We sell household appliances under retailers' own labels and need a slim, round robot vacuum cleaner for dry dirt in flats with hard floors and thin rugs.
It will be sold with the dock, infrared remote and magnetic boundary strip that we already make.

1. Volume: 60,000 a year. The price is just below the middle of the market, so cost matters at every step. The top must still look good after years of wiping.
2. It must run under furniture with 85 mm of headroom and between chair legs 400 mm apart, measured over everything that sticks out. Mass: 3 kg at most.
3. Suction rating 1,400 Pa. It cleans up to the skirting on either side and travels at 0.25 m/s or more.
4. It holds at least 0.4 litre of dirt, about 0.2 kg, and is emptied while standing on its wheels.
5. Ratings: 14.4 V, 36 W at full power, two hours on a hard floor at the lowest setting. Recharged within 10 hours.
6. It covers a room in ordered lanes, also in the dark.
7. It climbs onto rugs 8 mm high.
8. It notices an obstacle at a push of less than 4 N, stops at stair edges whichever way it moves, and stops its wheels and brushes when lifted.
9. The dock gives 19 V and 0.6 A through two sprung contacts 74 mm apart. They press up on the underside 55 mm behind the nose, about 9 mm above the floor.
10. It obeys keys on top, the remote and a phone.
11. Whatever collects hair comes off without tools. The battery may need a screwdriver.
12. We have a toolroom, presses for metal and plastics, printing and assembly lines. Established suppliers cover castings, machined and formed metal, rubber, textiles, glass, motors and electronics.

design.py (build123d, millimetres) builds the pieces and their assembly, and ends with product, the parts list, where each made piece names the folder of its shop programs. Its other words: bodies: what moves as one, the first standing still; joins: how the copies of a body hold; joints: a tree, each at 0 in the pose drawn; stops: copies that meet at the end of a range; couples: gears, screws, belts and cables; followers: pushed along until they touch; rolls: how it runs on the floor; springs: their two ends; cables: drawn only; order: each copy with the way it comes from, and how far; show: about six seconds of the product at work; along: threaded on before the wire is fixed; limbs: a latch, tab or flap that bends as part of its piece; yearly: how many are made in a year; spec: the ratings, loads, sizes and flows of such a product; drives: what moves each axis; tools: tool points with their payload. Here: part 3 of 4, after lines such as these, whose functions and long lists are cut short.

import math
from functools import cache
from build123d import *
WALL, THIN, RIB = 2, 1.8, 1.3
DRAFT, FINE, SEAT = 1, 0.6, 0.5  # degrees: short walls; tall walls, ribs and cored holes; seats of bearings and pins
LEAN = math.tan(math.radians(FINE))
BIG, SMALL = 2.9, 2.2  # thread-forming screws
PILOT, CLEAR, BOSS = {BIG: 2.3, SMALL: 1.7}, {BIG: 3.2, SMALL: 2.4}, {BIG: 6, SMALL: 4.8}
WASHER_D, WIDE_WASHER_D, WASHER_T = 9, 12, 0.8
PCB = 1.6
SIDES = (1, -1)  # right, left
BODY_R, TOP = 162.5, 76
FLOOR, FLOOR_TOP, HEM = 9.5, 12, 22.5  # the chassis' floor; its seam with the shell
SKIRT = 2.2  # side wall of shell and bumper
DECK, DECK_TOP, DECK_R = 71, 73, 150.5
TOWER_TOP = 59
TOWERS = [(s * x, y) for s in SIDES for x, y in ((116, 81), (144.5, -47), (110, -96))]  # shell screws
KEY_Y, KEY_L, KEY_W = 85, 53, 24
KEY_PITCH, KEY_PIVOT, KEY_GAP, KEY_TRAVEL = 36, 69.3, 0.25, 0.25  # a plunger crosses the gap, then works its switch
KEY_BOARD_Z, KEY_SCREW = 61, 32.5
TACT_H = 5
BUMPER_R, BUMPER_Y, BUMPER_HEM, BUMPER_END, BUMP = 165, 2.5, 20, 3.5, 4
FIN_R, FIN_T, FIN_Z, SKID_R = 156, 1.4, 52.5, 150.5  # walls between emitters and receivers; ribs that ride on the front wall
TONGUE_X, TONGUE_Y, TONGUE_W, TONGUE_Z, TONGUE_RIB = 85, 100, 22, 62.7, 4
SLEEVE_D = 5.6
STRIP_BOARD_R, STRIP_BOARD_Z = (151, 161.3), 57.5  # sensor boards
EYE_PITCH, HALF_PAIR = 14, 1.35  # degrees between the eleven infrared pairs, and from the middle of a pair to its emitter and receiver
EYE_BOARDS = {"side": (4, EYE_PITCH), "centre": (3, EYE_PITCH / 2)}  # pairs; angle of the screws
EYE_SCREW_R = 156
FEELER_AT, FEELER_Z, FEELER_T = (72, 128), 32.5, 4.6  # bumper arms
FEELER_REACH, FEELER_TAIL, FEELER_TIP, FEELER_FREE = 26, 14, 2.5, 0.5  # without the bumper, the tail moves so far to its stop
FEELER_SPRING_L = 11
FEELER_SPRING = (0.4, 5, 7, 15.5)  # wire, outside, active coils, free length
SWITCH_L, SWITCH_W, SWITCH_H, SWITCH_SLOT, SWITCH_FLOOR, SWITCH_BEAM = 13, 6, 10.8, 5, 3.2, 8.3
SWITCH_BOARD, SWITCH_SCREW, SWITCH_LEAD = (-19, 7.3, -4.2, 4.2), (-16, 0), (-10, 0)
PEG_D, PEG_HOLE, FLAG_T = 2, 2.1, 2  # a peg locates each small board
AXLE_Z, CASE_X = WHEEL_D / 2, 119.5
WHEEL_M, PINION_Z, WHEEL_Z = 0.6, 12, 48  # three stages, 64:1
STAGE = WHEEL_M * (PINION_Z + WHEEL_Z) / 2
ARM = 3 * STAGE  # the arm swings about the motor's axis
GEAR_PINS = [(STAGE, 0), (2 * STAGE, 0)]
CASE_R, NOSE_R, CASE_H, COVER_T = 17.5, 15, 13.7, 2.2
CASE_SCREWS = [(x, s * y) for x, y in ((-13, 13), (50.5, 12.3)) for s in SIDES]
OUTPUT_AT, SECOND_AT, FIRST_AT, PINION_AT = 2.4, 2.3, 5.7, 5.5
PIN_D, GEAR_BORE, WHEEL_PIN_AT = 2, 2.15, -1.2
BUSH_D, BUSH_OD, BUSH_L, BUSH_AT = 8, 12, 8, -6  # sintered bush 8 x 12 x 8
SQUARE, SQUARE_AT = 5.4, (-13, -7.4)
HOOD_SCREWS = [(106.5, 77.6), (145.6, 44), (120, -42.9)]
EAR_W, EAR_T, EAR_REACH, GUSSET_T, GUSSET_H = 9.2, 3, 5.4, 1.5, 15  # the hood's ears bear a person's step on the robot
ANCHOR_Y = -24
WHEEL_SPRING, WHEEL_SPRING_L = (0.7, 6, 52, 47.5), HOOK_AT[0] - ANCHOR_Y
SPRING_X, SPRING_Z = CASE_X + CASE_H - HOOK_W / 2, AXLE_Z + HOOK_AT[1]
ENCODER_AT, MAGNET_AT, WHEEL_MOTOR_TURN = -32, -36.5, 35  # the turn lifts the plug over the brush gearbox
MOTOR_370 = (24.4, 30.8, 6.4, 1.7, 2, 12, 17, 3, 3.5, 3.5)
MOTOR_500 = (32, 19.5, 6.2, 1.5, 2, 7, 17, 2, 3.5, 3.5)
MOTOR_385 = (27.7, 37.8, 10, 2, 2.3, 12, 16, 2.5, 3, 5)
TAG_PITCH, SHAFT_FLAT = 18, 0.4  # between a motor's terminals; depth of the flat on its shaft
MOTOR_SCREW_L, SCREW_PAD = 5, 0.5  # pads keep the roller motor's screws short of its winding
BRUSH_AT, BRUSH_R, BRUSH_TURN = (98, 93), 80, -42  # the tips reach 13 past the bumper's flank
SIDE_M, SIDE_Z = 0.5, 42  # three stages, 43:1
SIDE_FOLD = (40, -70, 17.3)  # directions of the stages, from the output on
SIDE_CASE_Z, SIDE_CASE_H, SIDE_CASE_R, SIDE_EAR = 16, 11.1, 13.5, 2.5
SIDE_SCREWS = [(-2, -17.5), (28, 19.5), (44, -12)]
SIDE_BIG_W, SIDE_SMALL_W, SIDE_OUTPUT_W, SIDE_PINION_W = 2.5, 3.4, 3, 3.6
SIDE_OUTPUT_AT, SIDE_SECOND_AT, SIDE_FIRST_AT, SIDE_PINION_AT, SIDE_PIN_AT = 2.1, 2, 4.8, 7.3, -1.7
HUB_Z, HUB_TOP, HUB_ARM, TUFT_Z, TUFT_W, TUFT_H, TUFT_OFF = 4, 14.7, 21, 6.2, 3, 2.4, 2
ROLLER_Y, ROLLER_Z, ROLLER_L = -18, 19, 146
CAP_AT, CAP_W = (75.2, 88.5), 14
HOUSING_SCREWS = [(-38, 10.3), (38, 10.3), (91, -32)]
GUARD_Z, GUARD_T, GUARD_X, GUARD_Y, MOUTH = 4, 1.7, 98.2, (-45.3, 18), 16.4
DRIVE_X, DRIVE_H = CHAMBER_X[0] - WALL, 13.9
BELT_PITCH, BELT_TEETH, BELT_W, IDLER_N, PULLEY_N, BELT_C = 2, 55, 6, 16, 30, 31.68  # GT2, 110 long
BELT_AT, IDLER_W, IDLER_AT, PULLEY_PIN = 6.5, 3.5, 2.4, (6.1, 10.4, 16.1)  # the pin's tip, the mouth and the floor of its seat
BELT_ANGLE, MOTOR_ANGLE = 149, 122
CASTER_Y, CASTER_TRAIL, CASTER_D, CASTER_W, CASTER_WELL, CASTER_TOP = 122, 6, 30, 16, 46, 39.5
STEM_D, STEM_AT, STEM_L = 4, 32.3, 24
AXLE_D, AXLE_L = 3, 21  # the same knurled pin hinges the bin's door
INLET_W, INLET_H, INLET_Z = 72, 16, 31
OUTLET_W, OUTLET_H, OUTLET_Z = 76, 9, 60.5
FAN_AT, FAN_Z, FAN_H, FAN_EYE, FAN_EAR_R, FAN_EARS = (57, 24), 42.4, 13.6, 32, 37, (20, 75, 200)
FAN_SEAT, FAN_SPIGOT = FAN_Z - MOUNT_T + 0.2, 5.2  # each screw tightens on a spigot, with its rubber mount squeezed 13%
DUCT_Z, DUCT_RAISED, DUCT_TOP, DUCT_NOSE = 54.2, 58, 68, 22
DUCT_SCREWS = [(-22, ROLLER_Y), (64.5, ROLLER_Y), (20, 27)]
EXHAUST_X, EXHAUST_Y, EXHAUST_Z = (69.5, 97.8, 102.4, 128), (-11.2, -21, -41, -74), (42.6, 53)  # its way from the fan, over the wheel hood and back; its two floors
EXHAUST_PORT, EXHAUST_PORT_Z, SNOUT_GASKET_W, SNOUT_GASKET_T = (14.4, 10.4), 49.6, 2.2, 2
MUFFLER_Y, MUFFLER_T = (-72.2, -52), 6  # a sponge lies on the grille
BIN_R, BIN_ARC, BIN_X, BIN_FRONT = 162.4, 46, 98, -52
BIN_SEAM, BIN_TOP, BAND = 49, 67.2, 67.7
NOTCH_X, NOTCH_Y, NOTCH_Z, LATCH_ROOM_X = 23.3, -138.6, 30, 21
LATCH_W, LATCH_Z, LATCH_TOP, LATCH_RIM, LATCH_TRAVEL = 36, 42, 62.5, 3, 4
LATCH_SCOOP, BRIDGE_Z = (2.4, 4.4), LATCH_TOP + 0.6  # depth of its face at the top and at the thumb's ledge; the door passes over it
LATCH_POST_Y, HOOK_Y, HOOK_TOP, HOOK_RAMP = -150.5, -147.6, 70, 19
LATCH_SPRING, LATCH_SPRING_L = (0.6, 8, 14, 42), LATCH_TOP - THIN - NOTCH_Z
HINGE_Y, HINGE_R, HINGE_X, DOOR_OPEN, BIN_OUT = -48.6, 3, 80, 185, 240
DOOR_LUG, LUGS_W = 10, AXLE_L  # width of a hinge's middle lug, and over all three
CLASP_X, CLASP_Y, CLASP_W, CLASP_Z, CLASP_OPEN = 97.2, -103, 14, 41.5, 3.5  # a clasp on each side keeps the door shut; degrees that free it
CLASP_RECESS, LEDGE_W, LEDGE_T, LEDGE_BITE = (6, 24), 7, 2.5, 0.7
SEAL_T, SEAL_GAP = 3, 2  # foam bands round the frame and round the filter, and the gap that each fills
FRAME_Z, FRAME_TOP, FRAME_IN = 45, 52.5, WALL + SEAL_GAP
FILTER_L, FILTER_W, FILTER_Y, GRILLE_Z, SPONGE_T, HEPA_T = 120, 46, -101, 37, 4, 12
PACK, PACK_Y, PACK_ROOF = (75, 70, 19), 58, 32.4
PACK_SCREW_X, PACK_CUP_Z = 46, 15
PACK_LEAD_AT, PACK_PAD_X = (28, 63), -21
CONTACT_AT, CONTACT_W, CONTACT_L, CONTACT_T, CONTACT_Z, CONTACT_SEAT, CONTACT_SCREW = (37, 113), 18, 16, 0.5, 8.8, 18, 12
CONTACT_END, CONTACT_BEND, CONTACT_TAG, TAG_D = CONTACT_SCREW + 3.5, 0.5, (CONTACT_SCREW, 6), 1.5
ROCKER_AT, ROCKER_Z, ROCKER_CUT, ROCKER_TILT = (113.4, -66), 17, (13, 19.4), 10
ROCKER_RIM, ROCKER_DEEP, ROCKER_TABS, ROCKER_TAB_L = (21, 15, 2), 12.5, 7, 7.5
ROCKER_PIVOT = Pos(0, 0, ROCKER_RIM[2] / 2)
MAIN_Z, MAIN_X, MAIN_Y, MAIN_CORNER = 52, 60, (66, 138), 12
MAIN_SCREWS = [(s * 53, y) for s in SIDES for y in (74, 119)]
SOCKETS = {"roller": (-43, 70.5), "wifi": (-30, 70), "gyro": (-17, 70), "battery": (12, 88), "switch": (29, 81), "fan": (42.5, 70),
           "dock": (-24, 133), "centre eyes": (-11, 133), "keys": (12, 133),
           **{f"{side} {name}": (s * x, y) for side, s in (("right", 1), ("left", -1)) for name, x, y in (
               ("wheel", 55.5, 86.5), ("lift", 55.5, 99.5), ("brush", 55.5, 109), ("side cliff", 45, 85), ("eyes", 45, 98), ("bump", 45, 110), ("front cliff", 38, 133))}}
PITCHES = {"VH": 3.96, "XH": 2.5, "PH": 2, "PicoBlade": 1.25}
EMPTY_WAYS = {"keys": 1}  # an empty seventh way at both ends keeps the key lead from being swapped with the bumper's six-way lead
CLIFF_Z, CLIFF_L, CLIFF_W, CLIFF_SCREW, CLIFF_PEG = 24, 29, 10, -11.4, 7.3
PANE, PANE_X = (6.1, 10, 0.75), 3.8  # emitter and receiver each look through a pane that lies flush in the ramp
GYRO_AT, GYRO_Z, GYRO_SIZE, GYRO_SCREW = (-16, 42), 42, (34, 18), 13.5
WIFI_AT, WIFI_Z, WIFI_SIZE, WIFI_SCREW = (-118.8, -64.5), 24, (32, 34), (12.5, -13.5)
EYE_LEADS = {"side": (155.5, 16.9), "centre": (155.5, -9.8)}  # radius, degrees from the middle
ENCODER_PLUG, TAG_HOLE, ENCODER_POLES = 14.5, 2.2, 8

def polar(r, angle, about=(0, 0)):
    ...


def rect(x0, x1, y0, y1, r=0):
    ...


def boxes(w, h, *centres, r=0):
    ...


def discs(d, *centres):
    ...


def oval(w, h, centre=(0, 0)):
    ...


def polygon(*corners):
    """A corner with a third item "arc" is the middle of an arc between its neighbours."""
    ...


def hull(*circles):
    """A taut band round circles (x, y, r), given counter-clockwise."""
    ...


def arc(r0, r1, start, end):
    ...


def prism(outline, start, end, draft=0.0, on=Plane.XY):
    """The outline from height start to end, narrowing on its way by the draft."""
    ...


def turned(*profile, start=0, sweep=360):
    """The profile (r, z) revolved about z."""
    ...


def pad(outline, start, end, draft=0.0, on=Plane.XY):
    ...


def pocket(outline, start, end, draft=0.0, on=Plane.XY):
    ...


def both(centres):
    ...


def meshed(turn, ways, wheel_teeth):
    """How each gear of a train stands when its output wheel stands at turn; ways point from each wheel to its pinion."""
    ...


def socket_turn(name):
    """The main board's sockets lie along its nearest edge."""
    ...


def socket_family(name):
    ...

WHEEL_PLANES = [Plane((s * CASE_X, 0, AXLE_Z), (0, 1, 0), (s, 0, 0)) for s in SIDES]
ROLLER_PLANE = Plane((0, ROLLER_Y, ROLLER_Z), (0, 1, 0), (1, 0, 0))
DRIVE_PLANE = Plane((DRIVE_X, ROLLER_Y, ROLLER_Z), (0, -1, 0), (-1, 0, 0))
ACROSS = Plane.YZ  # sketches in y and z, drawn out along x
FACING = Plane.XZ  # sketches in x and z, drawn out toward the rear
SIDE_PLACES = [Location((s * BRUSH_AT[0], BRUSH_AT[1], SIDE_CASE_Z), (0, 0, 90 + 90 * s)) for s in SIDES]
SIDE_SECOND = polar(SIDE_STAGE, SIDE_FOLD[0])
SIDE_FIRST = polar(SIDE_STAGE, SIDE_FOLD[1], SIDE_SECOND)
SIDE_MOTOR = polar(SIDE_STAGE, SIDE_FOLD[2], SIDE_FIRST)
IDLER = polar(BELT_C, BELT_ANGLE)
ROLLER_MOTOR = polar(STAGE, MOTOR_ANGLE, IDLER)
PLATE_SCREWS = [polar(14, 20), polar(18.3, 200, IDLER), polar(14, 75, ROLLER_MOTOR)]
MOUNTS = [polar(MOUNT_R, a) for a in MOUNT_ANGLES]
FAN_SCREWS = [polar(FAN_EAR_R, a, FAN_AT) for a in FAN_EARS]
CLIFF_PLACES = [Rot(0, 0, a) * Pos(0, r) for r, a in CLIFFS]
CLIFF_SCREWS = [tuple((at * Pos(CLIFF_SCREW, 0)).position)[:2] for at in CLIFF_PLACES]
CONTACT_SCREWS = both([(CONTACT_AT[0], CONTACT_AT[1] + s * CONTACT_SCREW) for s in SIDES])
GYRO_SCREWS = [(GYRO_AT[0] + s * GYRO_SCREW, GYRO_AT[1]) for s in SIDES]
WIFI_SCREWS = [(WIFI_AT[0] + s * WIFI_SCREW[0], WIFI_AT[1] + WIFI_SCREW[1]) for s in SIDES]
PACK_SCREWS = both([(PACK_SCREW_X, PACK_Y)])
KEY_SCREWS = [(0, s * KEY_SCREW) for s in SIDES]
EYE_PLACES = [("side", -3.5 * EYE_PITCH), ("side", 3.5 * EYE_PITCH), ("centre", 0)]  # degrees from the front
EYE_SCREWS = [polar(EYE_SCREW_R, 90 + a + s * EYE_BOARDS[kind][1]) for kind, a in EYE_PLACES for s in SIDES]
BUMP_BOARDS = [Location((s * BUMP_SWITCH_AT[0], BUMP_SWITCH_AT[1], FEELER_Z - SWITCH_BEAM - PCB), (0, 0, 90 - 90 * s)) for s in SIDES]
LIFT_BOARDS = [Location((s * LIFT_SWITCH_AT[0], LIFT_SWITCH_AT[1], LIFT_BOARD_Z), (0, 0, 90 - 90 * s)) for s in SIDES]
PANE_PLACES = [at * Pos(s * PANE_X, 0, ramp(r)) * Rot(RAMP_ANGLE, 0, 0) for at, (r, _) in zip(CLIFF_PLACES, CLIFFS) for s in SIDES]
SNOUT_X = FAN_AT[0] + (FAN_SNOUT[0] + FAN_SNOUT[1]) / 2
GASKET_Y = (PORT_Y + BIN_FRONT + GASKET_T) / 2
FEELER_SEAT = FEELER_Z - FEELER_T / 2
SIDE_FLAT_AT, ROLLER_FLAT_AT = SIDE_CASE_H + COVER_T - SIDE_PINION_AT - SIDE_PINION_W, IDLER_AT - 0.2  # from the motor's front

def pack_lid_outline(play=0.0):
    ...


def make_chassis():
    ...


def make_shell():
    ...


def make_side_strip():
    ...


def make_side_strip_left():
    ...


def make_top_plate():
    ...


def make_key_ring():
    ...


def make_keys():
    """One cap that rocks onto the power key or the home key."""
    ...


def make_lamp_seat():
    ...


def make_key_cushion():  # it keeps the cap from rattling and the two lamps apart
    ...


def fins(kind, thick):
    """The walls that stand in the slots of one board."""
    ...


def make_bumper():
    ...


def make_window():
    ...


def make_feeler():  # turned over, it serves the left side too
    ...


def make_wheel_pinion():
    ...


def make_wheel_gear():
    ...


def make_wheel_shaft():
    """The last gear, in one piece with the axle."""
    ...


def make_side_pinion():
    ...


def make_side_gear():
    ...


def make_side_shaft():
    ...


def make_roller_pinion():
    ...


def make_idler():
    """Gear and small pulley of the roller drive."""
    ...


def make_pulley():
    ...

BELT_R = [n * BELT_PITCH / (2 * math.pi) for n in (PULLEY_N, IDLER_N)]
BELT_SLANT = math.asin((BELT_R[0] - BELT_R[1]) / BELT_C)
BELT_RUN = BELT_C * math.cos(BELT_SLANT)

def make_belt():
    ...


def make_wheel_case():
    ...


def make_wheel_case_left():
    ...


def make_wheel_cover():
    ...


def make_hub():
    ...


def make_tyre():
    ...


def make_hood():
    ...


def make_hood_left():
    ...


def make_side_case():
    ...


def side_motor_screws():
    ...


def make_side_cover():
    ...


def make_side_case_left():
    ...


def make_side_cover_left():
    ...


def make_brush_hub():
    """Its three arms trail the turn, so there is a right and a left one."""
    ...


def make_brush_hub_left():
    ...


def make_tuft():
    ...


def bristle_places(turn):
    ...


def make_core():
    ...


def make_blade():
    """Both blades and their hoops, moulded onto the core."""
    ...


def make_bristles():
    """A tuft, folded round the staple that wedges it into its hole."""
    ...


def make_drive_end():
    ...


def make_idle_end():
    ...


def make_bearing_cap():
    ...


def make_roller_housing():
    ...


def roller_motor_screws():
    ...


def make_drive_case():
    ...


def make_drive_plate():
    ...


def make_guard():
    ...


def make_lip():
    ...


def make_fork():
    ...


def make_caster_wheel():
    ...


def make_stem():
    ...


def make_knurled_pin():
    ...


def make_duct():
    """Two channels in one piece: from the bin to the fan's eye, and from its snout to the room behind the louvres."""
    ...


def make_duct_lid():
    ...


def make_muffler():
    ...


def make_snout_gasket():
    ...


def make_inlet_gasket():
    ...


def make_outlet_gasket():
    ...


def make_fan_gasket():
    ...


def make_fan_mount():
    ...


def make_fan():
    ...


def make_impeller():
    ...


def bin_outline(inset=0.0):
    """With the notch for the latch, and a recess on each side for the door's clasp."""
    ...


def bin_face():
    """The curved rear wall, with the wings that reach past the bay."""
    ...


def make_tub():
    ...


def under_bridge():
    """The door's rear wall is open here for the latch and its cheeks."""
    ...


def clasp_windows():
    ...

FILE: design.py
def make_door():
    wall, inner, roof = BIN_X - CLASP_RECESS[0], CLASP_X - THIN, BIN_TOP - THIN
    clasp = [(wall - 0.5, BIN_SEAM), (wall, BIN_SEAM), (wall + 0.2, roof), (inner - 0.2, roof), (inner + 0.02, CLASP_Z + 3.5), (inner + 0.9, CLASP_Z), (CLASP_X - 0.08, CLASP_Z),
             (CLASP_X, BIN_SEAM), (CLASP_X - 0.2, BIN_TOP), (wall - 0.5, BIN_TOP)]
    web = polygon((BIN_FRONT - 1, BIN_SEAM), (HINGE_Y, BIN_SEAM), (HINGE_Y + 1, BIN_SEAM + 2.5), (BIN_FRONT - 1, BIN_TOP - 1))
    with BuildPart() as door:
        pad(bin_outline() + bin_face(), BIN_SEAM, BIN_TOP, FINE)
        add(under_bridge(), mode=Mode.SUBTRACT)
        pocket(bin_outline(WALL), BIN_SEAM, BIN_TOP - THIN, FINE)
        pocket(bin_outline(WALL - 0.7), BIN_SEAM, BIN_SEAM + 1.3, 32)  # leads the seal in
        # two clasps hang from its top and snap over the tub's ledges; a fingertip under each end frees it
        width = prism(boxes(400, CLASP_W, (0, CLASP_Y)), BIN_SEAM, BIN_TOP, FINE) + prism(boxes(400, CLASP_W, (0, CLASP_Y)), BIN_SEAM, CLASP_Z, FINE)
        for s in SIDES:
            add(prism(polygon(*[(s * x, z) for x, z in clasp]), 0, 200, on=FACING) & width)
            pocket(clasp_windows(), s * (inner - 1), s * BIN_X, on=ACROSS)
        # ribs that hold the filter down, outlet and hinge lugs
        pad(boxes(RIB, FILTER_W, *both([(45, FILTER_Y)])), BIN_TOP - 1, GRILLE_Z + 1.6 + SPONGE_T + HEPA_T, FINE)
        pocket(oval(OUTLET_W, OUTLET_H, (0, OUTLET_Z)), -BIN_FRONT - 1, -BIN_FRONT + 3, on=FACING)
        pad(boxes(RIB + 0.3, 8, *both([(HINGE_X + s * DOOR_LUG / 3, BIN_FRONT - 5.5) for s in SIDES])), BIN_TOP - 1, FRAME_TOP + 0.3, FINE)
        for x in (HINGE_X, -HINGE_X):
            pad(web + discs(2 * HINGE_R, (HINGE_Y, BIN_SEAM)), x - DOOR_LUG / 2, x + DOOR_LUG / 2, on=ACROSS)
        pocket(discs(AXLE_D + 0.2, (HINGE_Y, BIN_SEAM)), -BIN_X, BIN_X, on=ACROSS)
    return door.part


def latch_scoop():
    """The face lies sunk inside a rim on three sides, and deepest at the ledge that the thumb presses."""
    half, ledge, r = LATCH_W / 2 - LATCH_RIM, LATCH_Z + LATCH_RIM, BIN_R + 0.6
    floor = turned((0, ledge - 1), (r - LATCH_SCOOP[1], ledge - 1), (r - LATCH_SCOOP[0], LATCH_TOP + 1), (0, LATCH_TOP + 1), start=180, sweep=180)
    return prism(rect(-half, half, ledge, LATCH_TOP + 0.9, 0.8), r + 1, r - 8, FINE, on=FACING) - floor


def make_latch():
    half, back, foot = LATCH_W / 2, NOTCH_Y - 0.3, NOTCH_Z + LATCH_TRAVEL

    def plan(x, r, y=back):
        return rect(-x, x, -220, y) & discs(2 * r)

    with BuildPart() as latch:
        pad(plan(half, BIN_R + 0.6), LATCH_Z, LATCH_TOP, FINE)
        add(prism(rect(-half, half, LATCH_Z, TOP, 2.5), 100, 200, on=FACING) + prism(rect(-30, 30, 0, TOP), 100, BIN_R - 4, on=FACING), mode=Mode.INTERSECT)
        add(latch_scoop(), mode=Mode.SUBTRACT)
        # skirt and guide flanges; the skirt's foot stops the stroke
        pad(plan(half, BIN_R - SKIRT - 0.3), LATCH_Z, foot, FINE)
        flanges = plan(LATCH_ROOM_X - 0.45, BIN_R - SKIRT - 0.25, -BIN_R + 7.5) - boxes(LATCH_W - 2, 400)
        pad(flanges, LATCH_Z, foot, FINE)
        pad(flanges, LATCH_Z, LATCH_TOP, FINE)
        runners = prism(boxes(RIB, 3, *both([(half - 5, NOTCH_Y)])), LATCH_Z, LATCH_TOP, DRAFT)  # they take the gaskets' push
        add(runners & prism(rect(-half, half, -220, NOTCH_Y - 0.12), LATCH_Z, LATCH_TOP))
        pocket(plan(half - THIN, BIN_R - LATCH_SCOOP[1] - 1, back - THIN), foot, LATCH_TOP - THIN, FINE)
        # post for spring and screw, and the hook with three ramps that lead it under the shell
        pad(discs(SLEEVE_D + 0.5, (0, LATCH_POST_Y)), LATCH_TOP - 1, NOTCH_Z - WALL, FINE)
        pocket(discs(PILOT[BIG], (0, LATCH_POST_Y)), NOTCH_Z - WALL, NOTCH_Z + 8, FINE)
        pocket(discs(3, (0, LATCH_POST_Y)), LATCH_TOP, NOTCH_Z + 10, FINE)
        toe = HOOK_Y + 0.7 + (HOOK_TOP - BAND + 0.3) / math.tan(math.radians(HOOK_RAMP))
        hook = polygon((HOOK_Y - 0.06, LATCH_TOP), (toe + 0.1, LATCH_TOP), (toe, BAND - 0.3), (HOOK_Y + 0.7, HOOK_TOP), (HOOK_Y + 0.02, HOOK_TOP - 0.7))
        comb = rect(-7, 7, HOOK_Y - 1, HOOK_Y + WALL) + boxes(1.6, 20, *[(6.2 * k, HOOK_Y + 10) for k in (-1, 0, 1)])
        add(prism(hook, -10, 10, on=ACROSS) & prism(comb, LATCH_TOP, TOP, FINE))
    return latch.part


def filter_outline(by=0.0):
    return boxes(FILTER_L + 2 * by, FILTER_W + 2 * by, r=2 + by)


def make_filter_frame():
    plate = FRAME_Z + 1.6
    with BuildPart() as frame:
        pad(bin_outline(FRAME_IN), FRAME_Z, FRAME_TOP, FINE)
        pocket(bin_outline(FRAME_IN + 1.5), FRAME_TOP, plate, FINE)
        # the well for sponge and filter, its grille, and the tab to lift it by
        well = Pos(0, FILTER_Y) * filter_outline(SEAL_GAP + 1.8)
        pad(well, FRAME_Z, GRILLE_Z, FINE)
        pad(well, FRAME_Z, FRAME_TOP, FINE)
        pocket(Pos(0, FILTER_Y) * filter_outline(SEAL_GAP + 0.1), FRAME_TOP, GRILLE_Z + 1.6, FINE)
        pocket(boxes(7.5, 19, *[((k - 5.5) * 9.5, FILTER_Y + s * 10.5) for k in range(12) for s in SIDES]), GRILLE_Z, FRAME_Z)
        pad(boxes(20, THIN, (0, FILTER_Y - FILTER_W / 2 - 6.5), r=0.6), plate, BIN_TOP - THIN - 0.1, FINE)
    return frame.part


def make_bin_seal():  # it seals the frame and the seam of bin and door at once
    with BuildPart() as seal:
        pad(bin_outline(FRAME_IN - SEAL_T) - bin_outline(FRAME_IN), BIN_SEAM - SEAL_T, BIN_SEAM + SEAL_T)
    return seal.part


def make_sponge():
    with BuildPart() as sponge:
        pad(filter_outline(SEAL_GAP), 0, SPONGE_T)
    return sponge.part


def make_hepa():
    pleats, span = 24, FILTER_L - 3
    zigzag = [(span * (k / (2 * pleats) - 0.5), 1 + 9 * (k % 2)) for k in range(2 * pleats + 1)]
    with BuildPart() as hepa:
        pad(filter_outline() - boxes(FILTER_L - 4, FILTER_W - 4), 0, HEPA_T)
        pad(polygon(*zigzag, *[(x, z + 1.2) for x, z in zigzag[::-1]]), 1 - FILTER_W / 2, FILTER_W / 2 - 1, on=FACING)
    return hepa.part


def make_hepa_seal():
    with BuildPart() as band:
        pad(filter_outline(SEAL_T) - filter_outline(), 0, 2 * SEAL_T)
    return band.part


def make_flap():
    with BuildPart() as flap:
        pad(rect(-INLET_W / 2 - 2, INLET_W / 2 + 2, -INLET_H / 2 - 1.5, INLET_H / 2 + 5, 2), 0, 0.5)
    return flap.part

# ---------------------------------------------------------------- Battery, contacts and boards
def make_pack_lid():
    with BuildPart() as lid:
        pad(pack_lid_outline(0.25), FLOOR, FLOOR_TOP)
        pad(discs(9.8, *PACK_SCREWS), FLOOR_TOP, PACK_CUP_Z, DRAFT)
        pocket(discs(6.3, *PACK_SCREWS), FLOOR, PACK_CUP_Z - THIN, DRAFT)
        pocket(discs(CLEAR[BIG], *PACK_SCREWS), FLOOR, PACK_CUP_Z)
    return lid.part


def make_pack():
    """Four 18650 cells side by side in a sleeve, the protection board across their ends."""
    w, length, h = PACK
    with BuildPart() as pack:
        pad(oval(w, h, (0, h / 2)), -length / 2, length / 2, on=FACING)
        fillet(pack.edges().group_by(Axis.Y)[0] + pack.edges().group_by(Axis.Y)[-1], 1)
    return pack.part


def make_pack_pad():
    with BuildPart() as cushion:
        pad(boxes(14, 56, r=3), 0, 2)
    return cushion.part


def make_contact():
    """A hat section; its x runs fore and aft. The small hole takes the lead."""
    t, x, top = CONTACT_T, CONTACT_L / 2, CONTACT_SEAT - CONTACT_Z
    with BuildPart() as contact:
        with BuildSketch(FACING):
            with BuildLine():
                FilletPolyline((-CONTACT_END, top + t / 2), (t / 2 - x, top + t / 2), (t / 2 - x, t / 2), (x - t / 2, t / 2), (x - t / 2, top + t / 2),
                               (CONTACT_END, top + t / 2), radius=CONTACT_BEND + t / 2)
            trace(line_width=t)
        extrude(amount=CONTACT_W / 2, both=True)
        pocket(discs(CLEAR[SMALL], *both([(CONTACT_SCREW, 0)])) + discs(TAG_D, CONTACT_TAG), top - 1, top + 1)
    return contact.part


def board(outline, holes):
    with BuildPart() as bare:
        pad(outline, 0, PCB)
        for d, centres in holes.items():
            pocket(discs(d, *centres), 0, PCB)
    return bare.part


def main_outline():
    (rear, front), x, c = MAIN_Y, MAIN_X, MAIN_CORNER
    return polygon((-x, rear), (x, rear), (x, front - c), (x - c, front), (c - x, front), (-x, front - c))


def make_main_board():
    return board(main_outline(), {3.2: MAIN_SCREWS, 10: [(0, CASTER_Y)]})


def make_key_board():
    return board(boxes(KEY_W + 6, 2 * KEY_SCREW + 8, r=2), {2.4: KEY_SCREWS})


def make_gyro_board():
    return board(boxes(*GYRO_SIZE, r=2), {2.4: both([(GYRO_SCREW, 0)])})


def make_wifi_board():
    return board(boxes(*WIFI_SIZE, r=2), {2.4: both([WIFI_SCREW])})


def make_cliff_board():
    return board(boxes(CLIFF_L, CLIFF_W, r=1), {2.4: [(-CLIFF_SCREW, 0)], PEG_HOLE: [(-CLIFF_PEG, 0)]})


def make_pane():
    with BuildPart() as pane:
        pad(boxes(*PANE[:2], r=1), 0, PANE[2])
    return pane.part


def make_switch_board():
    return board(rect(*SWITCH_BOARD, 1), {2.4: [SWITCH_SCREW], PEG_HOLE: [(0, 0)]})


def eye_board(kind):
    pairs, screw = EYE_BOARDS[kind]
    half = pairs * EYE_PITCH / 2 - 0.5
    return board(arc(*STRIP_BOARD_R, 90 - half, 90 + half) - fins(kind, FIN_T + 0.3), {2.4: [polar(EYE_SCREW_R, 90 + s * screw) for s in SIDES]})


def make_side_eye_board():
    return eye_board("side")


def make_centre_eye_board():
    return eye_board("centre")


def make_encoder_board():
    return board(hull((0, 0, 12), (ENCODER_PLUG + 2, -6.5, 2), (ENCODER_PLUG + 2, 6.5, 2)), {7: [(0, 0)], TAG_HOLE: both([(TAG_PITCH / 2, 0)])})


# ---------------------------------------------------------------- Springs
def coil(sizes, fitted):
    wire, outside, _, _ = sizes
    return tube(outside, outside - 2 * wire, fitted)


def make_feeler_spring():
    return coil(FEELER_SPRING, FEELER_SPRING_L)


def make_wheel_spring():
    return coil(WHEEL_SPRING, WHEEL_SPRING_L)


def make_latch_spring():
    return coil(LATCH_SPRING, LATCH_SPRING_L)


# ---------------------------------------------------------------- Bought parts
def motor(sizes, tail=0):
    """The can's front lies on z = 0; screws and terminals lie along x."""
    d, length, boss, boss_h, shaft, _, pitch, thread, deep, tags = sizes
    with BuildPart() as can:
        pad(discs(d), 0, 2 - length)
        fillet(can.edges().group_by(Axis.Z)[-1], 0.8)
        pad(discs(d - 0.8), 2 - length, -length)
        pad(discs(boss), 0, boss_h)
        pad(discs(6), -length, -length - 1.2)
        pad(boxes(0.4, 2.1, *both([(TAG_PITCH / 2, 0)])), -length, -length - tags)
        pocket(discs(shaft + 0.04), boss_h, -length - 2 if tail else -3)
        pocket(discs(thread, *both([(pitch / 2, 0)])), 0, -deep)
    return can.part


def motor_shaft(sizes, flat, tail=0):
    """The pinion is pressed on as far as the flat goes."""
    d, length = sizes[4:6]
    with BuildPart() as shaft:
        pad(discs(d), -tail or -2.9, length)
        chamfer(shaft.edges().group_by(Axis.Z)[-1], 0.2)
        pocket(rect(d / 2 - SHAFT_FLAT, d, -d, d), flat, length)
    return shaft.part


def tube(outer, inner, length):
    with BuildPart() as sleeve:
        pad(discs(outer) - discs(inner), 0, length)
    return sleeve.part


def outer_ring(outer, inner, width):
    """Of a ball bearing, with its shields."""
    with BuildPart() as ring:
        pad(discs(outer), 0, width)
        chamfer(ring.edges().filter_by(GeomType.CIRCLE), 0.3)
        pocket(discs(inner), 0, width)
    return ring.part


def dowel(d, length):
    with BuildPart() as pin:
        pad(discs(d), 0, length)
        chamfer(pin.edges().filter_by(GeomType.CIRCLE), 0.2)
    return pin.part


HEADS = {SMALL: (4.2, 1.8), BIG: (5.5, 2.4), 2: (4, 1.6), 2.5: (5, 2.1), 3: (5.6, 2.4)}


@cache
def screw(d, length):
    """Pan head with a cross recess; the thread-forming ones are pointed."""
    head, high = HEADS[d]
    tip, point = (0.1 * d, 0.8 * d) if d in PILOT else (0.38 * d, 0.12 * d)
    with BuildPart() as pan:
        add(turned((0, -length), (tip, -length), (d / 2, point - length), (d / 2, 0), (head / 2, 0), (head / 2, 0.55 * high), (0.33 * head, high), (0, high)))
        pocket(boxes(0.5 * head, 0.12 * head) + boxes(0.12 * head, 0.5 * head), high, 0.4 * high)
    return pan.part


def make_switch():
    """The beam crosses its slot along x, through two slits."""
    with BuildPart() as case:
        pad(boxes(SWITCH_L, SWITCH_W), 0, SWITCH_H)
        chamfer(case.edges().group_by(Axis.Z)[-1].filter_by(Axis.Y), 0.6)
        pocket(boxes(SWITCH_SLOT, SWITCH_W), SWITCH_FLOOR, SWITCH_H)
        pocket(boxes(SWITCH_SLOT + 1.2, 0.5), SWITCH_BEAM - 1, SWITCH_BEAM + 1)
    return case.part


def make_tact():
    leg = [(2.7, 1), (2.7, 1.3), (3.7, 1.3), (3.7, 0.3), (4.5, 0.3), (4.5, 0), (3.4, 0), (3.4, 1)]
    with BuildPart() as case:
        pad(boxes(6, 6), 0, 3.1)
        pad(boxes(5.7, 5.7), 3.1, 3.5)  # steel cover and its pegs
        pad(discs(0.84, *both([(2.28, 2.28), (2.28, -2.28)])), 3.5, 3.7)
        pocket(discs(3.7), 3.5, 2.2)
        for s in SIDES:
            for y in (-2.25, 2.25):
                pad(polygon(*[(s * x, z) for x, z in leg]), y - 0.35, y + 0.35, on=FACING)
    return case.part


def make_tact_button():
    with BuildPart() as button:
        pad(discs(3.5), 2.7, TACT_H)
        chamfer(button.edges().group_by(Axis.Z)[-1], 0.15)
    return button.part


def make_rocker_case():
    (w, length), (*rim_size, rim_t), end = ROCKER_CUT, ROCKER_RIM, ROCKER_CUT[1] / 2 - 0.3
    with BuildPart() as case:
        pad(boxes(*rim_size, r=1), 0, rim_t)
        chamfer(case.edges().group_by(Axis.Z)[-1], 0.5)
        pad(boxes(length - 0.5, w - 0.3), 0, -ROCKER_DEEP)
        for s in SIDES:  # snap wedges
            pad(polygon((s * end, -0.8), (s * (end + 0.75), -2.9), (s * end, -8.1)), -2.9, 2.9, on=FACING)
        pocket(boxes(length - 2.5, w - 1.7), rim_t, -4.6)
        pocket(discs(1.3, (0, rim_t / 2)), 0.4 - w / 2, w / 2 - 0.4, on=FACING)
        pad(boxes(0.8, 4.8, (0, 0), (ROCKER_TABS, 0)), -ROCKER_DEEP, -ROCKER_DEEP - ROCKER_TAB_L)
    return case.part


def make_rocker():
    """Drawn off."""
    tipped = Plane(ROCKER_PIVOT * Rot(0, -ROCKER_TILT, 0) * FACING.location)
    with BuildPart() as rocker:
        pad(discs(16.6) & polygon((0, 1.3), (-8.3, 2.76), (-8.3, -2), (8.3, -2), (8.3, 2.76)), -5.5, 5.5, on=tipped)
        pad(discs(1.2), -6.05, 6.05, on=tipped)
    return rocker.part


# ---------------------------------------------------------------- Assembly
OVER = Rot(180, 0, 0)  # a screw that points up, a part that hangs
HOME = Location()
ARMS = [plane.location for plane in WHEEL_PLANES]
ROLLER, DRIVE = ROLLER_PLANE.location, DRIVE_PLANE.location
BUMPER, KEYS, CASTER, FAN = Pos(0, BUMPER_Y), Pos(0, KEY_Y), Pos(0, CASTER_Y), Pos(*FAN_AT, FAN_Z)
ALONG_X, ALONG_Y = Rot(0, 90, 0), Rot(-90, 0, 0)
WHEEL_TURNS = meshed(0, (0, 0, 0), WHEEL_Z)
SIDE_TURNS = [meshed(s * (BRUSH_TURN - 180), [s * a for a in SIDE_FOLD], SIDE_Z) for s in SIDES]
BELT_TOP = BELT_ANGLE + 90 - math.degrees(BELT_SLANT)
PULLEY_TURN = (BELT_TOP + 180 / PULLEY_N) % (360 / PULLEY_N)
IDLER_TURNS = meshed(BELT_TOP - math.degrees((BELT_PITCH / 2 - BELT_RUN) % BELT_PITCH / BELT_R[1]), [MOTOR_ANGLE], WHEEL_Z)
CORE = ROLLER * Rot(0, 0, -PULLEY_TURN)
HUBS = [Pos(s * BRUSH_AT[0], BRUSH_AT[1]) * Rot(0, 0, 90 + s * (BRUSH_TURN - 90)) for s in SIDES]
SIDE_MOTORS = [at * Pos(SIDE_MOTOR[0], s * SIDE_MOTOR[1], SIDE_CASE_H + COVER_T) * Rot(0, 0, s * (SIDE_FOLD[2] + 90)) * OVER for s, at in zip(SIDES, SIDE_PLACES)]
FEELERS = [Plane((s * FEELER_AT[0], FEELER_AT[1], FEELER_Z), (s, 0, 0), (0, 0, s)).location for s in SIDES]
TACTS = [Pos(0, KEY_Y + s * KEY_PITCH / 2, KEY_BOARD_Z + PCB) for s in SIDES]
ROCKER = Plane((*ROCKER_AT, ROCKER_Z), (0, 1, 0), (0, 0, -1)).location
CLIFF_BOARDS = [at * Pos(0, 0, CLIFF_Z + PCB) * Rot(0, 180, 0) for at in CLIFF_PLACES]
EYES = [BUMPER * Pos(0, 0, STRIP_BOARD_Z + PCB) * Rot(0, 0, a) * Rot(0, 180, 0) for _, a in EYE_PLACES]
WHEEL_MOTORS = [arm * Pos(ARM, 0) * Rot(0, 0, s * WHEEL_MOTOR_TURN) for s, arm in zip(SIDES, ARMS)]
ENCODERS = [at * Pos(0, 0, ENCODER_AT) * OVER for at in WHEEL_MOTORS]
ROLLER_DRIVER = DRIVE * Pos(*ROLLER_MOTOR) * Rot(0, 0, MOTOR_ANGLE + 90)
CONTACTS = [Pos(x, y, CONTACT_Z) * Rot(0, 0, 90) for x, y in both([CONTACT_AT])]
FLAP = Plane((0, BIN_FRONT - WALL - (BIN_SEAM - INLET_Z) * LEAN, INLET_Z), (1, 0, 0), (0, -1, LEAN)).location


def at(centres, z, place=HOME, turn=HOME):
    return [place * Pos(x, y, z) * turn for x, y in centres]


def side_axis(k, centre, z, turn=0):
    return SIDE_PLACES[k] * Pos(centre[0], SIDES[k] * centre[1], z) * Rot(0, 0, turn)


if __name__ == "__main__":
    wheel_gear, side_gear, washer = make_wheel_gear(), make_side_gear(), tube(WASHER_D, CLEAR[BIG], WASHER_T)
    wheel_shaft, wheel_cover, wheel_pinion, hub, tyre = make_wheel_shaft(), make_wheel_cover(), make_wheel_pinion(), make_hub(), make_tyre()
    side_shaft, side_pinion, tuft, bristles = make_side_shaft(), make_side_pinion(), make_tuft(), make_bristles()
    switch, switch_board, pane = make_switch(), make_switch_board(), make_pane()
    feeler, contact, cliff_board, knurled_pin = make_feeler(), make_contact(), make_cliff_board(), make_knurled_pin()
    assembly = Compound(children=[
        HOME * make_chassis(),  # Chassis-1
        HOME * make_shell(),  # Upper shell-1
        Pos(0, 0, DECK_TOP) * make_top_plate(),  # Top plate-1
        HOME * make_side_strip(),  # Right side strip-1
        HOME * make_side_strip_left(),  # Left side strip-1
        *[p * screw(BIG, 9.5) for p in at(TOWERS, TOWER_TOP - THIN, turn=OVER)],  # Shell screw
        KEYS * make_key_ring(),  # Key ring-1
        KEYS * make_keys(),  # Key cap-1
        KEYS * make_lamp_seat(),  # Lamp seat-1
        KEYS * Pos(0, 0, KEY_BOARD_Z) * make_key_board(),  # Button board-1
        KEYS * Pos(0, 0, KEY_BOARD_Z + PCB) * make_key_cushion(),  # Key cushion-1
        *[p * make_tact() for p in TACTS],  # Key switch
        *[p * make_tact_button() for p in TACTS],  # Key switch button
        *[p * screw(SMALL, 9.5) for p in at(KEY_SCREWS, KEY_BOARD_Z, KEYS, OVER)],  # Button board screw
        BUMPER * make_bumper(),  # Bumper-1
        BUMPER * make_window(),  # Bumper window-1
        *[p * make_side_eye_board() for p in EYES[:2]],  # Side sensor board
        EYES[2] * make_centre_eye_board(),  # Centre sensor board-1
        *[p * screw(SMALL, 6.5) for p in at(EYE_SCREWS, STRIP_BOARD_Z, BUMPER, OVER)],  # Sensor board screw
        *[p * tube(WIDE_WASHER_D, CLEAR[BIG], WASHER_T) for p in at(both([(TONGUE_X, TONGUE_Y)]), TONGUE_Z - WASHER_T)],  # Bumper washer
        *[p * screw(BIG, 9.5) for p in at(both([(TONGUE_X, TONGUE_Y)]), TONGUE_Z - WASHER_T, turn=OVER)],  # Bumper screw
        *[p * feeler for p in FEELERS],  # Bumper arm
        *[p * Pos(-FEELER_TAIL, 1.5) * ALONG_Y * make_feeler_spring() for p in FEELERS],  # Bumper spring
        *[p * washer for p in at(both([FEELER_AT]), FEELER_SEAT + FEELER_T + 0.3)],  # Arm washer
        *[p * screw(BIG, 9.5) for p in at(both([FEELER_AT]), FEELER_SEAT + FEELER_T + 0.3 + WASHER_T)],  # Arm screw
        *[p * switch_board for p in BUMP_BOARDS],  # Bump switch board
        *[p * Pos(0, 0, PCB) * switch for p in BUMP_BOARDS],  # Bump switch
        *[p * Pos(*SWITCH_SCREW, PCB) * screw(SMALL, 6.5) for p in BUMP_BOARDS],  # Bump switch screw
        ARMS[0] * make_wheel_case(),  # Right wheel case-1
        ARMS[1] * make_wheel_case_left(),  # Left wheel case-1
        *[arm * wheel_cover for arm in ARMS],  # Wheel case cover
        *[p * screw(SMALL, 9.5) for arm in ARMS for p in at(CASE_SCREWS, CASE_H + COVER_T, arm)],  # Wheel case screw
        *[p * motor(MOTOR_370, True) for p in WHEEL_MOTORS],  # Wheel motor
        *[arm * Pos(ARM, 0) * Rot(0, 0, WHEEL_TURNS[3]) * motor_shaft(MOTOR_370, PINION_AT, 3 - MAGNET_AT) for arm in ARMS],  # Wheel motor shaft
        *[p * Pos(s * MOTOR_370[6] / 2, 0, WALL) * screw(3, MOTOR_SCREW_L) for p in WHEEL_MOTORS for s in SIDES],  # Wheel motor screw
        *[p * make_encoder_board() for p in ENCODERS],  # Encoder board
        *[arm * Pos(ARM, 0, MAGNET_AT - 2.5) * tube(13, MOTOR_370[4] + 0.05, 2.5) for arm in ARMS],  # Encoder magnet
        *[arm * Pos(ARM, 0, PINION_AT) * Rot(0, 0, WHEEL_TURNS[3]) * wheel_pinion for arm in ARMS],  # Wheel pinion
        *[arm * Pos(k * STAGE, 0, z) * Rot(0, 0, WHEEL_TURNS[k]) * wheel_gear for arm in ARMS for k, z in ((1, SECOND_AT), (2, FIRST_AT))],  # Wheel gear
        *[p * dowel(PIN_D, 16) for arm in ARMS for p in at(GEAR_PINS, WHEEL_PIN_AT, arm)],  # Wheel gear pin
        *[arm * wheel_shaft for arm in ARMS],  # Wheel output gear
        *[arm * Pos(0, 0, CASE_H - 12.5) * dowel(3, 12) for arm in ARMS],  # Axle pin
        *[arm * Pos(0, 0, BUSH_AT) * tube(BUSH_OD, BUSH_D, BUSH_L) for arm in ARMS],  # Axle bush
        *[arm * hub for arm in ARMS],  # Wheel hub
        *[arm * tyre for arm in ARMS],  # Tyre
        *[arm * Pos(0, 0, SQUARE_AT[0] - WALL) * OVER * screw(BIG, 9.5) for arm in ARMS],  # Hub screw
        HOME * make_hood(),  # Right wheel hood-1
        HOME * make_hood_left(),  # Left wheel hood-1
        *[p * screw(BIG, 13) for p in at(both(HOOD_SCREWS), AXLE_Z + EAR_T)],  # Hood screw
        *[Pos(s * SPRING_X, ANCHOR_Y, SPRING_Z) * ALONG_Y * make_wheel_spring() for s in SIDES],  # Wheel spring
        *[p * switch_board for p in LIFT_BOARDS],  # Lift switch board
        *[p * Pos(0, 0, PCB) * switch for p in LIFT_BOARDS],  # Lift switch
        *[p * Pos(*SWITCH_SCREW, PCB) * screw(SMALL, 6.5) for p in LIFT_BOARDS],  # Lift switch screw
        SIDE_PLACES[0] * make_side_case(),  # Right brush case-1
        SIDE_PLACES[1] * make_side_case_left(),  # Left brush case-1
        SIDE_PLACES[0] * make_side_cover(),  # Right brush cover-1
        SIDE_PLACES[1] * make_side_cover_left(),  # Left brush cover-1
        *[side_axis(k, c, SIDE_CASE_H + COVER_T) * screw(BIG, 13) for k in (0, 1) for c in SIDE_SCREWS],  # Brush case screw
        *[p * motor(MOTOR_500) for p in SIDE_MOTORS],  # Brush motor
        *[side_axis(k, SIDE_MOTOR, SIDE_CASE_H + COVER_T, SIDE_TURNS[k][3]) * OVER * motor_shaft(MOTOR_500, SIDE_FLAT_AT) for k in (0, 1)],  # Brush motor shaft
        *[side_axis(k, c, SIDE_CASE_H) * OVER * screw(2, MOTOR_SCREW_L) for k in (0, 1) for c in side_motor_screws()],  # Brush motor screw
        *[side_axis(k, SIDE_MOTOR, SIDE_PINION_AT + SIDE_PINION_W, SIDE_TURNS[k][3]) * OVER * side_pinion for k in (0, 1)],  # Brush pinion
        *[side_axis(k, c, z, SIDE_TURNS[k][n]) * side_gear for k in (0, 1) for n, c, z in ((1, SIDE_SECOND, SIDE_SECOND_AT), (2, SIDE_FIRST, SIDE_FIRST_AT))],  # Brush gear
        *[side_axis(k, c, SIDE_PIN_AT) * dowel(PIN_D, 14) for k in (0, 1) for c in (SIDE_SECOND, SIDE_FIRST)],  # Brush gear pin
        *[side_axis(k, (0, 0), 0, SIDE_TURNS[k][0]) * side_shaft for k in (0, 1)],  # Brush output gear
        HUBS[0] * make_brush_hub(),  # Right brush hub-1
        HUBS[1] * make_brush_hub_left(),  # Left brush hub-1
        *[p * Rot(0, 0, 120 * k) * Pos(0, -s * TUFT_OFF) * tuft for s, p in zip(SIDES, HUBS) for k in range(3)],  # Bristle tuft
        HOME * make_roller_housing(),  # Roller housing-1
        *[p * screw(BIG, 9.5) for p in at(HOUSING_SCREWS, FLOOR, turn=OVER)],  # Housing screw
        DRIVE * make_drive_case(),  # Drive case-1
        *[p * screw(BIG, 9.5) for p in at(MOUNTS, WALL, DRIVE)],  # Drive case screw
        DRIVE * make_drive_plate(),  # Drive plate-1
        *[p * screw(SMALL, 9.5) for p in at(PLATE_SCREWS, DRIVE_H + WALL, DRIVE)],  # Drive plate screw
        ROLLER_DRIVER * motor(MOTOR_385),  # Roller motor-1
        DRIVE * Pos(*ROLLER_MOTOR) * Rot(0, 0, IDLER_TURNS[1]) * motor_shaft(MOTOR_385, ROLLER_FLAT_AT),  # Roller motor shaft-1
        *[p * screw(2.5, MOTOR_SCREW_L) for p in at(roller_motor_screws(), WALL + SCREW_PAD, DRIVE)],  # Roller motor screw
        DRIVE * Pos(*ROLLER_MOTOR, ROLLER_FLAT_AT) * Rot(0, 0, IDLER_TURNS[1]) * make_roller_pinion(),  # Roller pinion-1
        DRIVE * Pos(*IDLER) * Rot(0, 0, IDLER_TURNS[0]) * make_idler(),  # Gear pulley-1
        DRIVE * Pos(*IDLER, -2) * dowel(3, 18),  # Gear pulley pin-1
        DRIVE * Rot(0, 0, PULLEY_TURN) * make_pulley(),  # Roller pulley-1
        DRIVE * Pos(0, 0, PULLEY_PIN[0]) * dowel(3, 10),  # Roller pulley pin-1
        DRIVE * Pos(0, 0, BELT_AT) * Rot(0, 0, BELT_ANGLE) * make_belt(),  # Belt-1
        DRIVE * Pos(0, 0, WALL - 5) * outer_ring(19, 13.3, 5),  # Drive bearing outer ring-1
        DRIVE * Pos(0, 0, WALL - 5) * tube(12.9, 10, 5),  # Drive bearing inner ring-1
        CORE * make_core(),  # Roller core-1
        CORE * make_blade(),  # Roller blade-1
        *[CORE * p * bristles for turn in (90, 270) for p in bristle_places(turn)],  # Roller tuft
        CORE * Pos(0, 0, -ROLLER_L / 2) * OVER * make_drive_end(),  # Roller drive end-1
        CORE * Pos(0, 0, ROLLER_L / 2) * make_idle_end(),  # Roller idle end-1
        ROLLER * Pos(0, 0, CAP_AT[0] - 8) * dowel(4, 12),  # Roller pin-1
        ROLLER * Pos(0, 0, CAP_AT[0]) * outer_ring(9, 5.9, 4),  # Cap bearing outer ring-1
        ROLLER * Pos(0, 0, CAP_AT[0]) * tube(5.6, 4, 4),  # Cap bearing inner ring-1
        ROLLER * Pos(0, 0, CAP_AT[0]) * make_bearing_cap(),  # Bearing cap-1
        HOME * make_guard(),  # Roller guard-1
        Pos(0, ROLLER_Y - MOUTH) * FACING.location * make_lip(),  # Guard lip-1
        CASTER * make_fork(),  # Caster fork-1
        CASTER * Pos(0, 0, STEM_AT) * make_stem(),  # Caster stem-1
        CASTER * Pos(0, -CASTER_TRAIL, CASTER_D / 2) * ALONG_X * make_caster_wheel(),  # Caster wheel-1
        CASTER * Pos(-AXLE_L / 2 - 0.05, -CASTER_TRAIL, CASTER_D / 2) * ALONG_X * knurled_pin,  # Caster axle-1
        FAN * make_fan(),  # Fan-1
        FAN * make_impeller(),  # Fan impeller-1
        *[p * make_fan_mount() for p in at(FAN_SCREWS, FAN_SEAT)],  # Fan mount
        *[p * washer for p in at(FAN_SCREWS, FAN_Z + WALL)],  # Fan washer
        *[p * screw(BIG, 9.5) for p in at(FAN_SCREWS, FAN_Z + WALL + WASHER_T)],  # Fan screw
        FAN * Pos(0, 0, FAN_H) * make_fan_gasket(),  # Fan gasket-1
        HOME * make_duct(),  # Air duct-1
        HOME * make_duct_lid(),  # Air duct lid-1
        Pos(SNOUT_X, EXHAUST_Y[0] + SNOUT_GASKET_T - (DUCT_TOP - THIN - EXHAUST_PORT_Z) * LEAN, EXHAUST_PORT_Z) * FACING.location * make_snout_gasket(),  # Snout gasket-1
        Pos(sum(EXHAUST_X[2:]) / 2, sum(MUFFLER_Y) / 2, EXHAUST_Z[1] + THIN) * make_muffler(),  # Exhaust filter sponge-1
        *[p * screw(BIG, 9.5) for p in at(DUCT_SCREWS, DUCT_TOP)],  # Duct screw
        Pos(0, GASKET_Y, INLET_Z) * FACING.location * make_inlet_gasket(),  # Inlet gasket-1
        Pos(0, GASKET_Y, OUTLET_Z) * FACING.location * make_outlet_gasket(),  # Outlet gasket-1
        HOME * make_tub(),  # Dust bin-1
        HOME * make_door(),  # Bin door-1
        *[Pos(s * (HINGE_X + LUGS_W / 2), HINGE_Y, BIN_SEAM) * Rot(0, -s * 90, 0) * knurled_pin for s in SIDES],  # Door pin
        HOME * make_latch(),  # Bin latch-1
        Pos(0, LATCH_POST_Y, NOTCH_Z) * make_latch_spring(),  # Latch spring-1
        Pos(0, LATCH_POST_Y, NOTCH_Z - WALL - WASHER_T) * washer,  # Latch washer-1
        Pos(0, LATCH_POST_Y, NOTCH_Z - WALL - WASHER_T) * OVER * screw(BIG, 9.5),  # Latch screw-1
        HOME * make_filter_frame(),  # Filter frame-1
        HOME * make_bin_seal(),  # Bin seal-1
        Pos(0, FILTER_Y, GRILLE_Z + 1.6) * make_sponge(),  # Filter sponge-1
        Pos(0, FILTER_Y, GRILLE_Z + 1.6 + SPONGE_T) * make_hepa(),  # HEPA filter-1
        Pos(0, FILTER_Y, BIN_SEAM - SEAL_T) * make_hepa_seal(),  # Filter seal-1
        FLAP * make_flap(),  # Inlet flap-1
        Pos(0, PACK_Y, FLOOR_TOP) * make_pack(),  # Battery-1
        Pos(PACK_PAD_X, PACK_Y, FLOOR_TOP + PACK[2]) * make_pack_pad(),  # Battery pad-1
        HOME * make_pack_lid(),  # Battery cover-1
        *[p * screw(BIG, 9.5) for p in at(PACK_SCREWS, PACK_CUP_Z - THIN, turn=OVER)],  # Battery cover screw
        *[p * contact for p in CONTACTS],  # Charging contact
        *[p * screw(SMALL, 6.5) for p in at(CONTACT_SCREWS, CONTACT_SEAT + CONTACT_T)],  # Contact screw
        ROCKER * make_rocker_case(),  # Main switch-1
        ROCKER * ROCKER_PIVOT * Rot(0, 2 * ROCKER_TILT, 0) * ROCKER_PIVOT.inverse() * make_rocker(),  # Main switch rocker-1
        Pos(0, 0, MAIN_Z) * make_main_board(),  # Main board-1
        *[p * screw(BIG, 9.5) for p in at(MAIN_SCREWS, MAIN_Z + PCB)],  # Main board screw
        *[p * cliff_board for p in CLIFF_BOARDS],  # Cliff sensor board
        *[p * screw(SMALL, 6.5) for p in at(CLIFF_SCREWS, CLIFF_Z + PCB)],  # Cliff board screw
        *[p * pane for p in PANE_PLACES],  # Cliff window
        Pos(*GYRO_AT, GYRO_Z) * make_gyro_board(),  # Gyroscope board-1
        *[p * screw(SMALL, 6.5) for p in at(GYRO_SCREWS, GYRO_Z + PCB)],  # Gyroscope screw
        Pos(*WIFI_AT, WIFI_Z) * make_wifi_board(),  # WiFi board-1
        *[p * screw(SMALL, 6.5) for p in at(WIFI_SCREWS, WIFI_Z + PCB)],  # WiFi screw
    ])

# ---------------------------------------------------------------- Product
X, Y, Z, BELOW, BEHIND, LEFT = [1, 0, 0], [0, 1, 0], [0, 0, 1], [0, 0, -1], [0, -1, 0], [-1, 0, 0]
BLACK, SATIN, GLOSS, SMOKED, WHITE = "#1d1d1f plastic", "#2a2a2c plastic", "#101012 plastic", "#4a4648 clear", "white plastic"
POM = "acetal (POM)"


def copies(name, *numbers):
    return [f"{name}-{n}" for n in numbers]


def every(name, count):
    return copies(name, *range(1, count + 1))


def share(name, count, k):
    """The copies that belong to side k, of count a side."""
    return copies(name, *range(k * count + 1, (k + 1) * count + 1))


def point(place, *local):
    return [round(v, 3) for v in (place * Pos(*local or (0, 0, 0))).position]


def row(place, centre, count, pitch, turn=0, z=PCB):
    """The pins of a plug, or the tags of a motor or switch."""
    return [point(place, *polar((k - (count - 1) / 2) * pitch, turn, centre), z) for k in range(count)]


def eye_plug(k, count):
    r, angle = EYE_LEADS[EYE_PLACES[k][0]]
    return small_plug(EYES[k], polar(r, 90 + angle), count, 180 + angle, 0)


def motor_tags(place, sizes):
    return row(place, (0, 0), 2, TAG_PITCH, z=-sizes[1] - sizes[9])


def small_plug(place, centre, count, turn, z=PCB):
    return row(place, centre, count, PITCHES["PicoBlade"], turn, z)


def made(material, finish, *names, **more):
    return {name: {"folder": name.lower().replace(" ", "_"), "material": material, "finish": finish, **more} for name in names}


def bought(what, *names, **more):
    return {name: {"bought": what, **more} for name in names}


def motor_unit(name, what, sizes, grams, shaft_grams):
    pitch = {2: 0.4, 2.5: 0.45, 3: 0.5}[sizes[7]]
    threads = [{"male": False, "d": sizes[7], "pitch": pitch, "from": [s * sizes[6] / 2, 0, 0], "to": [s * sizes[6] / 2, 0, -sizes[8]]} for s in SIDES]
    return {**bought(what, name, material="steel", finish="zinc steel", grams=grams, threads=threads),
            **bought(what, f"{name} shaft", material="steel", finish="steel", grams=shaft_grams)}


def hinge(name, on, moves, where, axis, **more):
    return {"name": name, "type": "hinge", "on": on, "moves": moves, "at": list(where), "axis": list(axis), **more}


def put(what, way=Z, travel=80, **more):
    return {"put": [what] if isinstance(what, str) else what, "from": list(way), "travel": travel, **more}


def group(name, first, *steps):
    return {"group": name, "steps": [{"put": [first] if isinstance(first, str) else first}, *steps]}


def socket_pins(name, count):
    return row(Pos(0, 0, MAIN_Z), SOCKETS[name], count + EMPTY_WAYS.get(name, 0), PITCHES[socket_family(name)], socket_turn(name), 0 if name == "battery" else PCB)


def headings(stops):
    """The direction of a lead at each stop between its ends."""
    stops = [Vector(*p) for p in stops]
    return [((c - b).normalized() + (b - a).normalized()).normalized() for a, b, c in zip(stops, stops[1:], stops[2:])]


def wire(d, colour, body, way, *stops):
    """One core from its terminal into its plug on the main board; only the pack's plug hangs under it."""
    ways = [way, *headings(stops), BELOW if stops[-1][2] > MAIN_Z else Z]
    return {"d": d, "finish": f"{colour} plastic", "through": [["chassis" if k else body, list(p), list(w)] for k, (p, w) in enumerate(zip(stops, ways))]}


def lead(d, body, terminals, way, *via, to, colours=("red", "black", "yellow", "white", "green", "blue")):
    """One core for each terminal; on their way the cores lie in a round bundle."""
    count, (first, *_, last) = len(terminals), map(Vector, terminals)
    pins, paths, across = socket_pins(to, count), [[terminal] for terminal in terminals], first - last
    for stop, along in zip(via, headings([(first + last) / 2, *via, pins[count // 2]])):
        across = (across - along * across.dot(along)).normalized()
        for k, path in enumerate(paths):
            path.append(point(Plane(stop, across, along).location, *polar(d / 2 / math.sin(math.pi / count), 360 * k / count)))
    return [wire(d, colour, body, way, *path, pin) for colour, path, pin in zip(colours, paths, pins)]


HEAVY, MOTOR_WIRE, SIGNAL = 1.8, 1.3, 1  # across the insulation of 20, 24 and 28 AWG
ROCKER_SWITCH = "rectangular rocker switch 21 x 15, cut-out 19.2 x 13, 1-pole, 10 A"
TACT, BLOWER = "tactile switch 6 x 6 x 5, surface mount, 1.6 N", "brushless fan motor 14.4 V 15 W with impeller and scroll, 1400 Pa, PWM input and speed signal"
pieces = {
    **made("ABS", BLACK, "Chassis", "Right wheel case", "Left wheel case", "Wheel case cover", "Right wheel hood", "Left wheel hood", "Wheel hub", "Right brush hub",
           "Left brush hub", "Roller housing", "Drive case", "Drive plate", "Roller core", "Roller drive end", "Roller idle end", "Bearing cap",
           "Roller guard", "Battery cover", "Lamp seat"),
    **made("ABS", SATIN, "Upper shell", "Bumper"),
    **made("ABS", GLOSS, "Right side strip", "Left side strip"),
    **made("ABS", "#55565a plastic", "Bin latch", "Air duct", "Air duct lid"),
    **made("ABS", "chrome", "Key ring"),
    **made("PC", "#38383b plastic", "Key cap"),
    **made("PC", GLOSS, "Bumper window", "Cliff window"),  # black to the eye, clear to infrared
    **made("PC", SMOKED, "Dust bin", "Bin door"),
    **made("ABS", WHITE, "Filter frame"),
    **made(POM, WHITE, "Wheel gear", "Brush gear", "Gear pulley", "Roller pulley", "Bumper arm"),
    **made(POM, BLACK, "Caster fork", "Right brush case", "Left brush case", "Right brush cover", "Left brush cover"),
    **made("PA6", WHITE, "Wheel pinion", "Wheel output gear", "Brush pinion", "Brush output gear", "Roller pinion", "Caster wheel"),
    **made("rubber NR", "black rubber", "Tyre", "Fan mount"),
    **made("rubber NR", "grey rubber", "Guard lip", "Inlet flap"),
    **made("TPE", "grey rubber", "Roller blade"),
    **made("foam", "black rubber", "Inlet gasket", "Outlet gasket", "Fan gasket", "Snout gasket", "Bin seal", "Filter seal", "Battery pad", "Key cushion", "Filter sponge",
           "Exhaust filter sponge"),
    **made("spring steel", "steel", "Wheel spring", "Bumper spring", "Latch spring"),
    **made("brass C260", "nickel", "Charging contact"),
    **made("cold-heading steel C10C", "zinc steel", "Caster stem"),
    **made("cold-heading steel C10C", "zinc steel", "Caster axle", "Door pin", folder="knurled_pin"),
    **made("FR4", "green", "Main board", "Button board", "Gyroscope board", "WiFi board", "Cliff sensor board", "Side sensor board", "Centre sensor board", "Encoder board"),
    **made("FR4", "green", "Bump switch board", "Lift switch board", folder="switch_board"),
    **bought("toughened glass 302 x 2, black on the back", "Top plate", material="glass", finish="#232325 plastic", grams=353),
    **motor_unit("Wheel motor", "small brushed DC motor 370, 12 V, 6500 rpm, with D shaft and rear shaft", MOTOR_370, 51, 1.3),
    **motor_unit("Brush motor", "small brushed DC motor 500, 12 V, 7500 rpm, with D shaft", MOTOR_500, 45, 0.25),
    **motor_unit("Roller motor", "small brushed DC motor 385, 12 V, 9500 rpm, with D shaft", MOTOR_385, 75, 0.5),
    **bought(BLOWER, "Fan", material="PBT", finish="black plastic", grams=58),
    **bought(BLOWER, "Fan impeller", material="PBT", finish="black plastic", grams=7),
    **bought("lithium-ion battery pack 14.4 V 2600 mAh, 5.2 A continuous, four 18650 cells with protection board and thermistor", "Battery", material="PVC", finish="blue plastic", grams=200),
    **bought("slotted optical switch ITR9608, slot 5", "Lift switch", "Bump switch", material="PC", finish="black plastic", grams=0.7),
    **bought(TACT, "Key switch", material="pa6", finish="black plastic", grams=0.25),
    **bought(TACT, "Key switch button", material="pom", finish="grey plastic", grams=0.034),
    **bought(ROCKER_SWITCH, "Main switch", material="pa66", finish="black plastic", grams=2.8),
    **bought(ROCKER_SWITCH, "Main switch rocker", material="pa66", finish="red plastic", grams=0.9),
    **bought(f"encoder ring magnet 13 x 2 x 2.5, {ENCODER_POLES} poles, ferrite bonded in nylon", "Encoder magnet", material="PA6", finish="dark grey plastic", grams=1.2),
    **bought("timing belt round-tooth 2 mm, 6 wide, endless, 110 long, 55 teeth", "Belt", material="rubber", finish="black rubber", grams=0.8, flexible=True),
    **bought("sintered bronze bush 8 x 12 x 8", "Axle bush", material="sintered bronze", finish="bronze", grams=3.3),
    **bought("nylon bristle tuft 0.2 x 71", "Bristle tuft", material="PA6", finish="#202020 plastic", grams=0.35, flexible=True),
    **bought("nylon bristle tuft 0.15 x 13, with its staple", "Roller tuft", material="PA6", finish="#202020 plastic", grams=0.07, flexible=True),
    **bought("pleated HEPA filter 120 x 46 x 12", "HEPA filter", material="ABS", finish=WHITE, grams=12),
    **bought("large washer M3, 3.2 x 9 x 0.8", "Arm washer", "Fan washer", "Latch washer", material="steel", finish="zinc steel", grams=0.35),
    **bought("mudguard washer M3, 3.2 x 12 x 0.8", "Bumper washer", material="steel", finish="zinc steel", grams=0.66),
    **bought("BEARING 6800", "Drive bearing outer ring", "Drive bearing inner ring"),
    **bought("BEARING 684", "Cap bearing outer ring", "Cap bearing inner ring"),
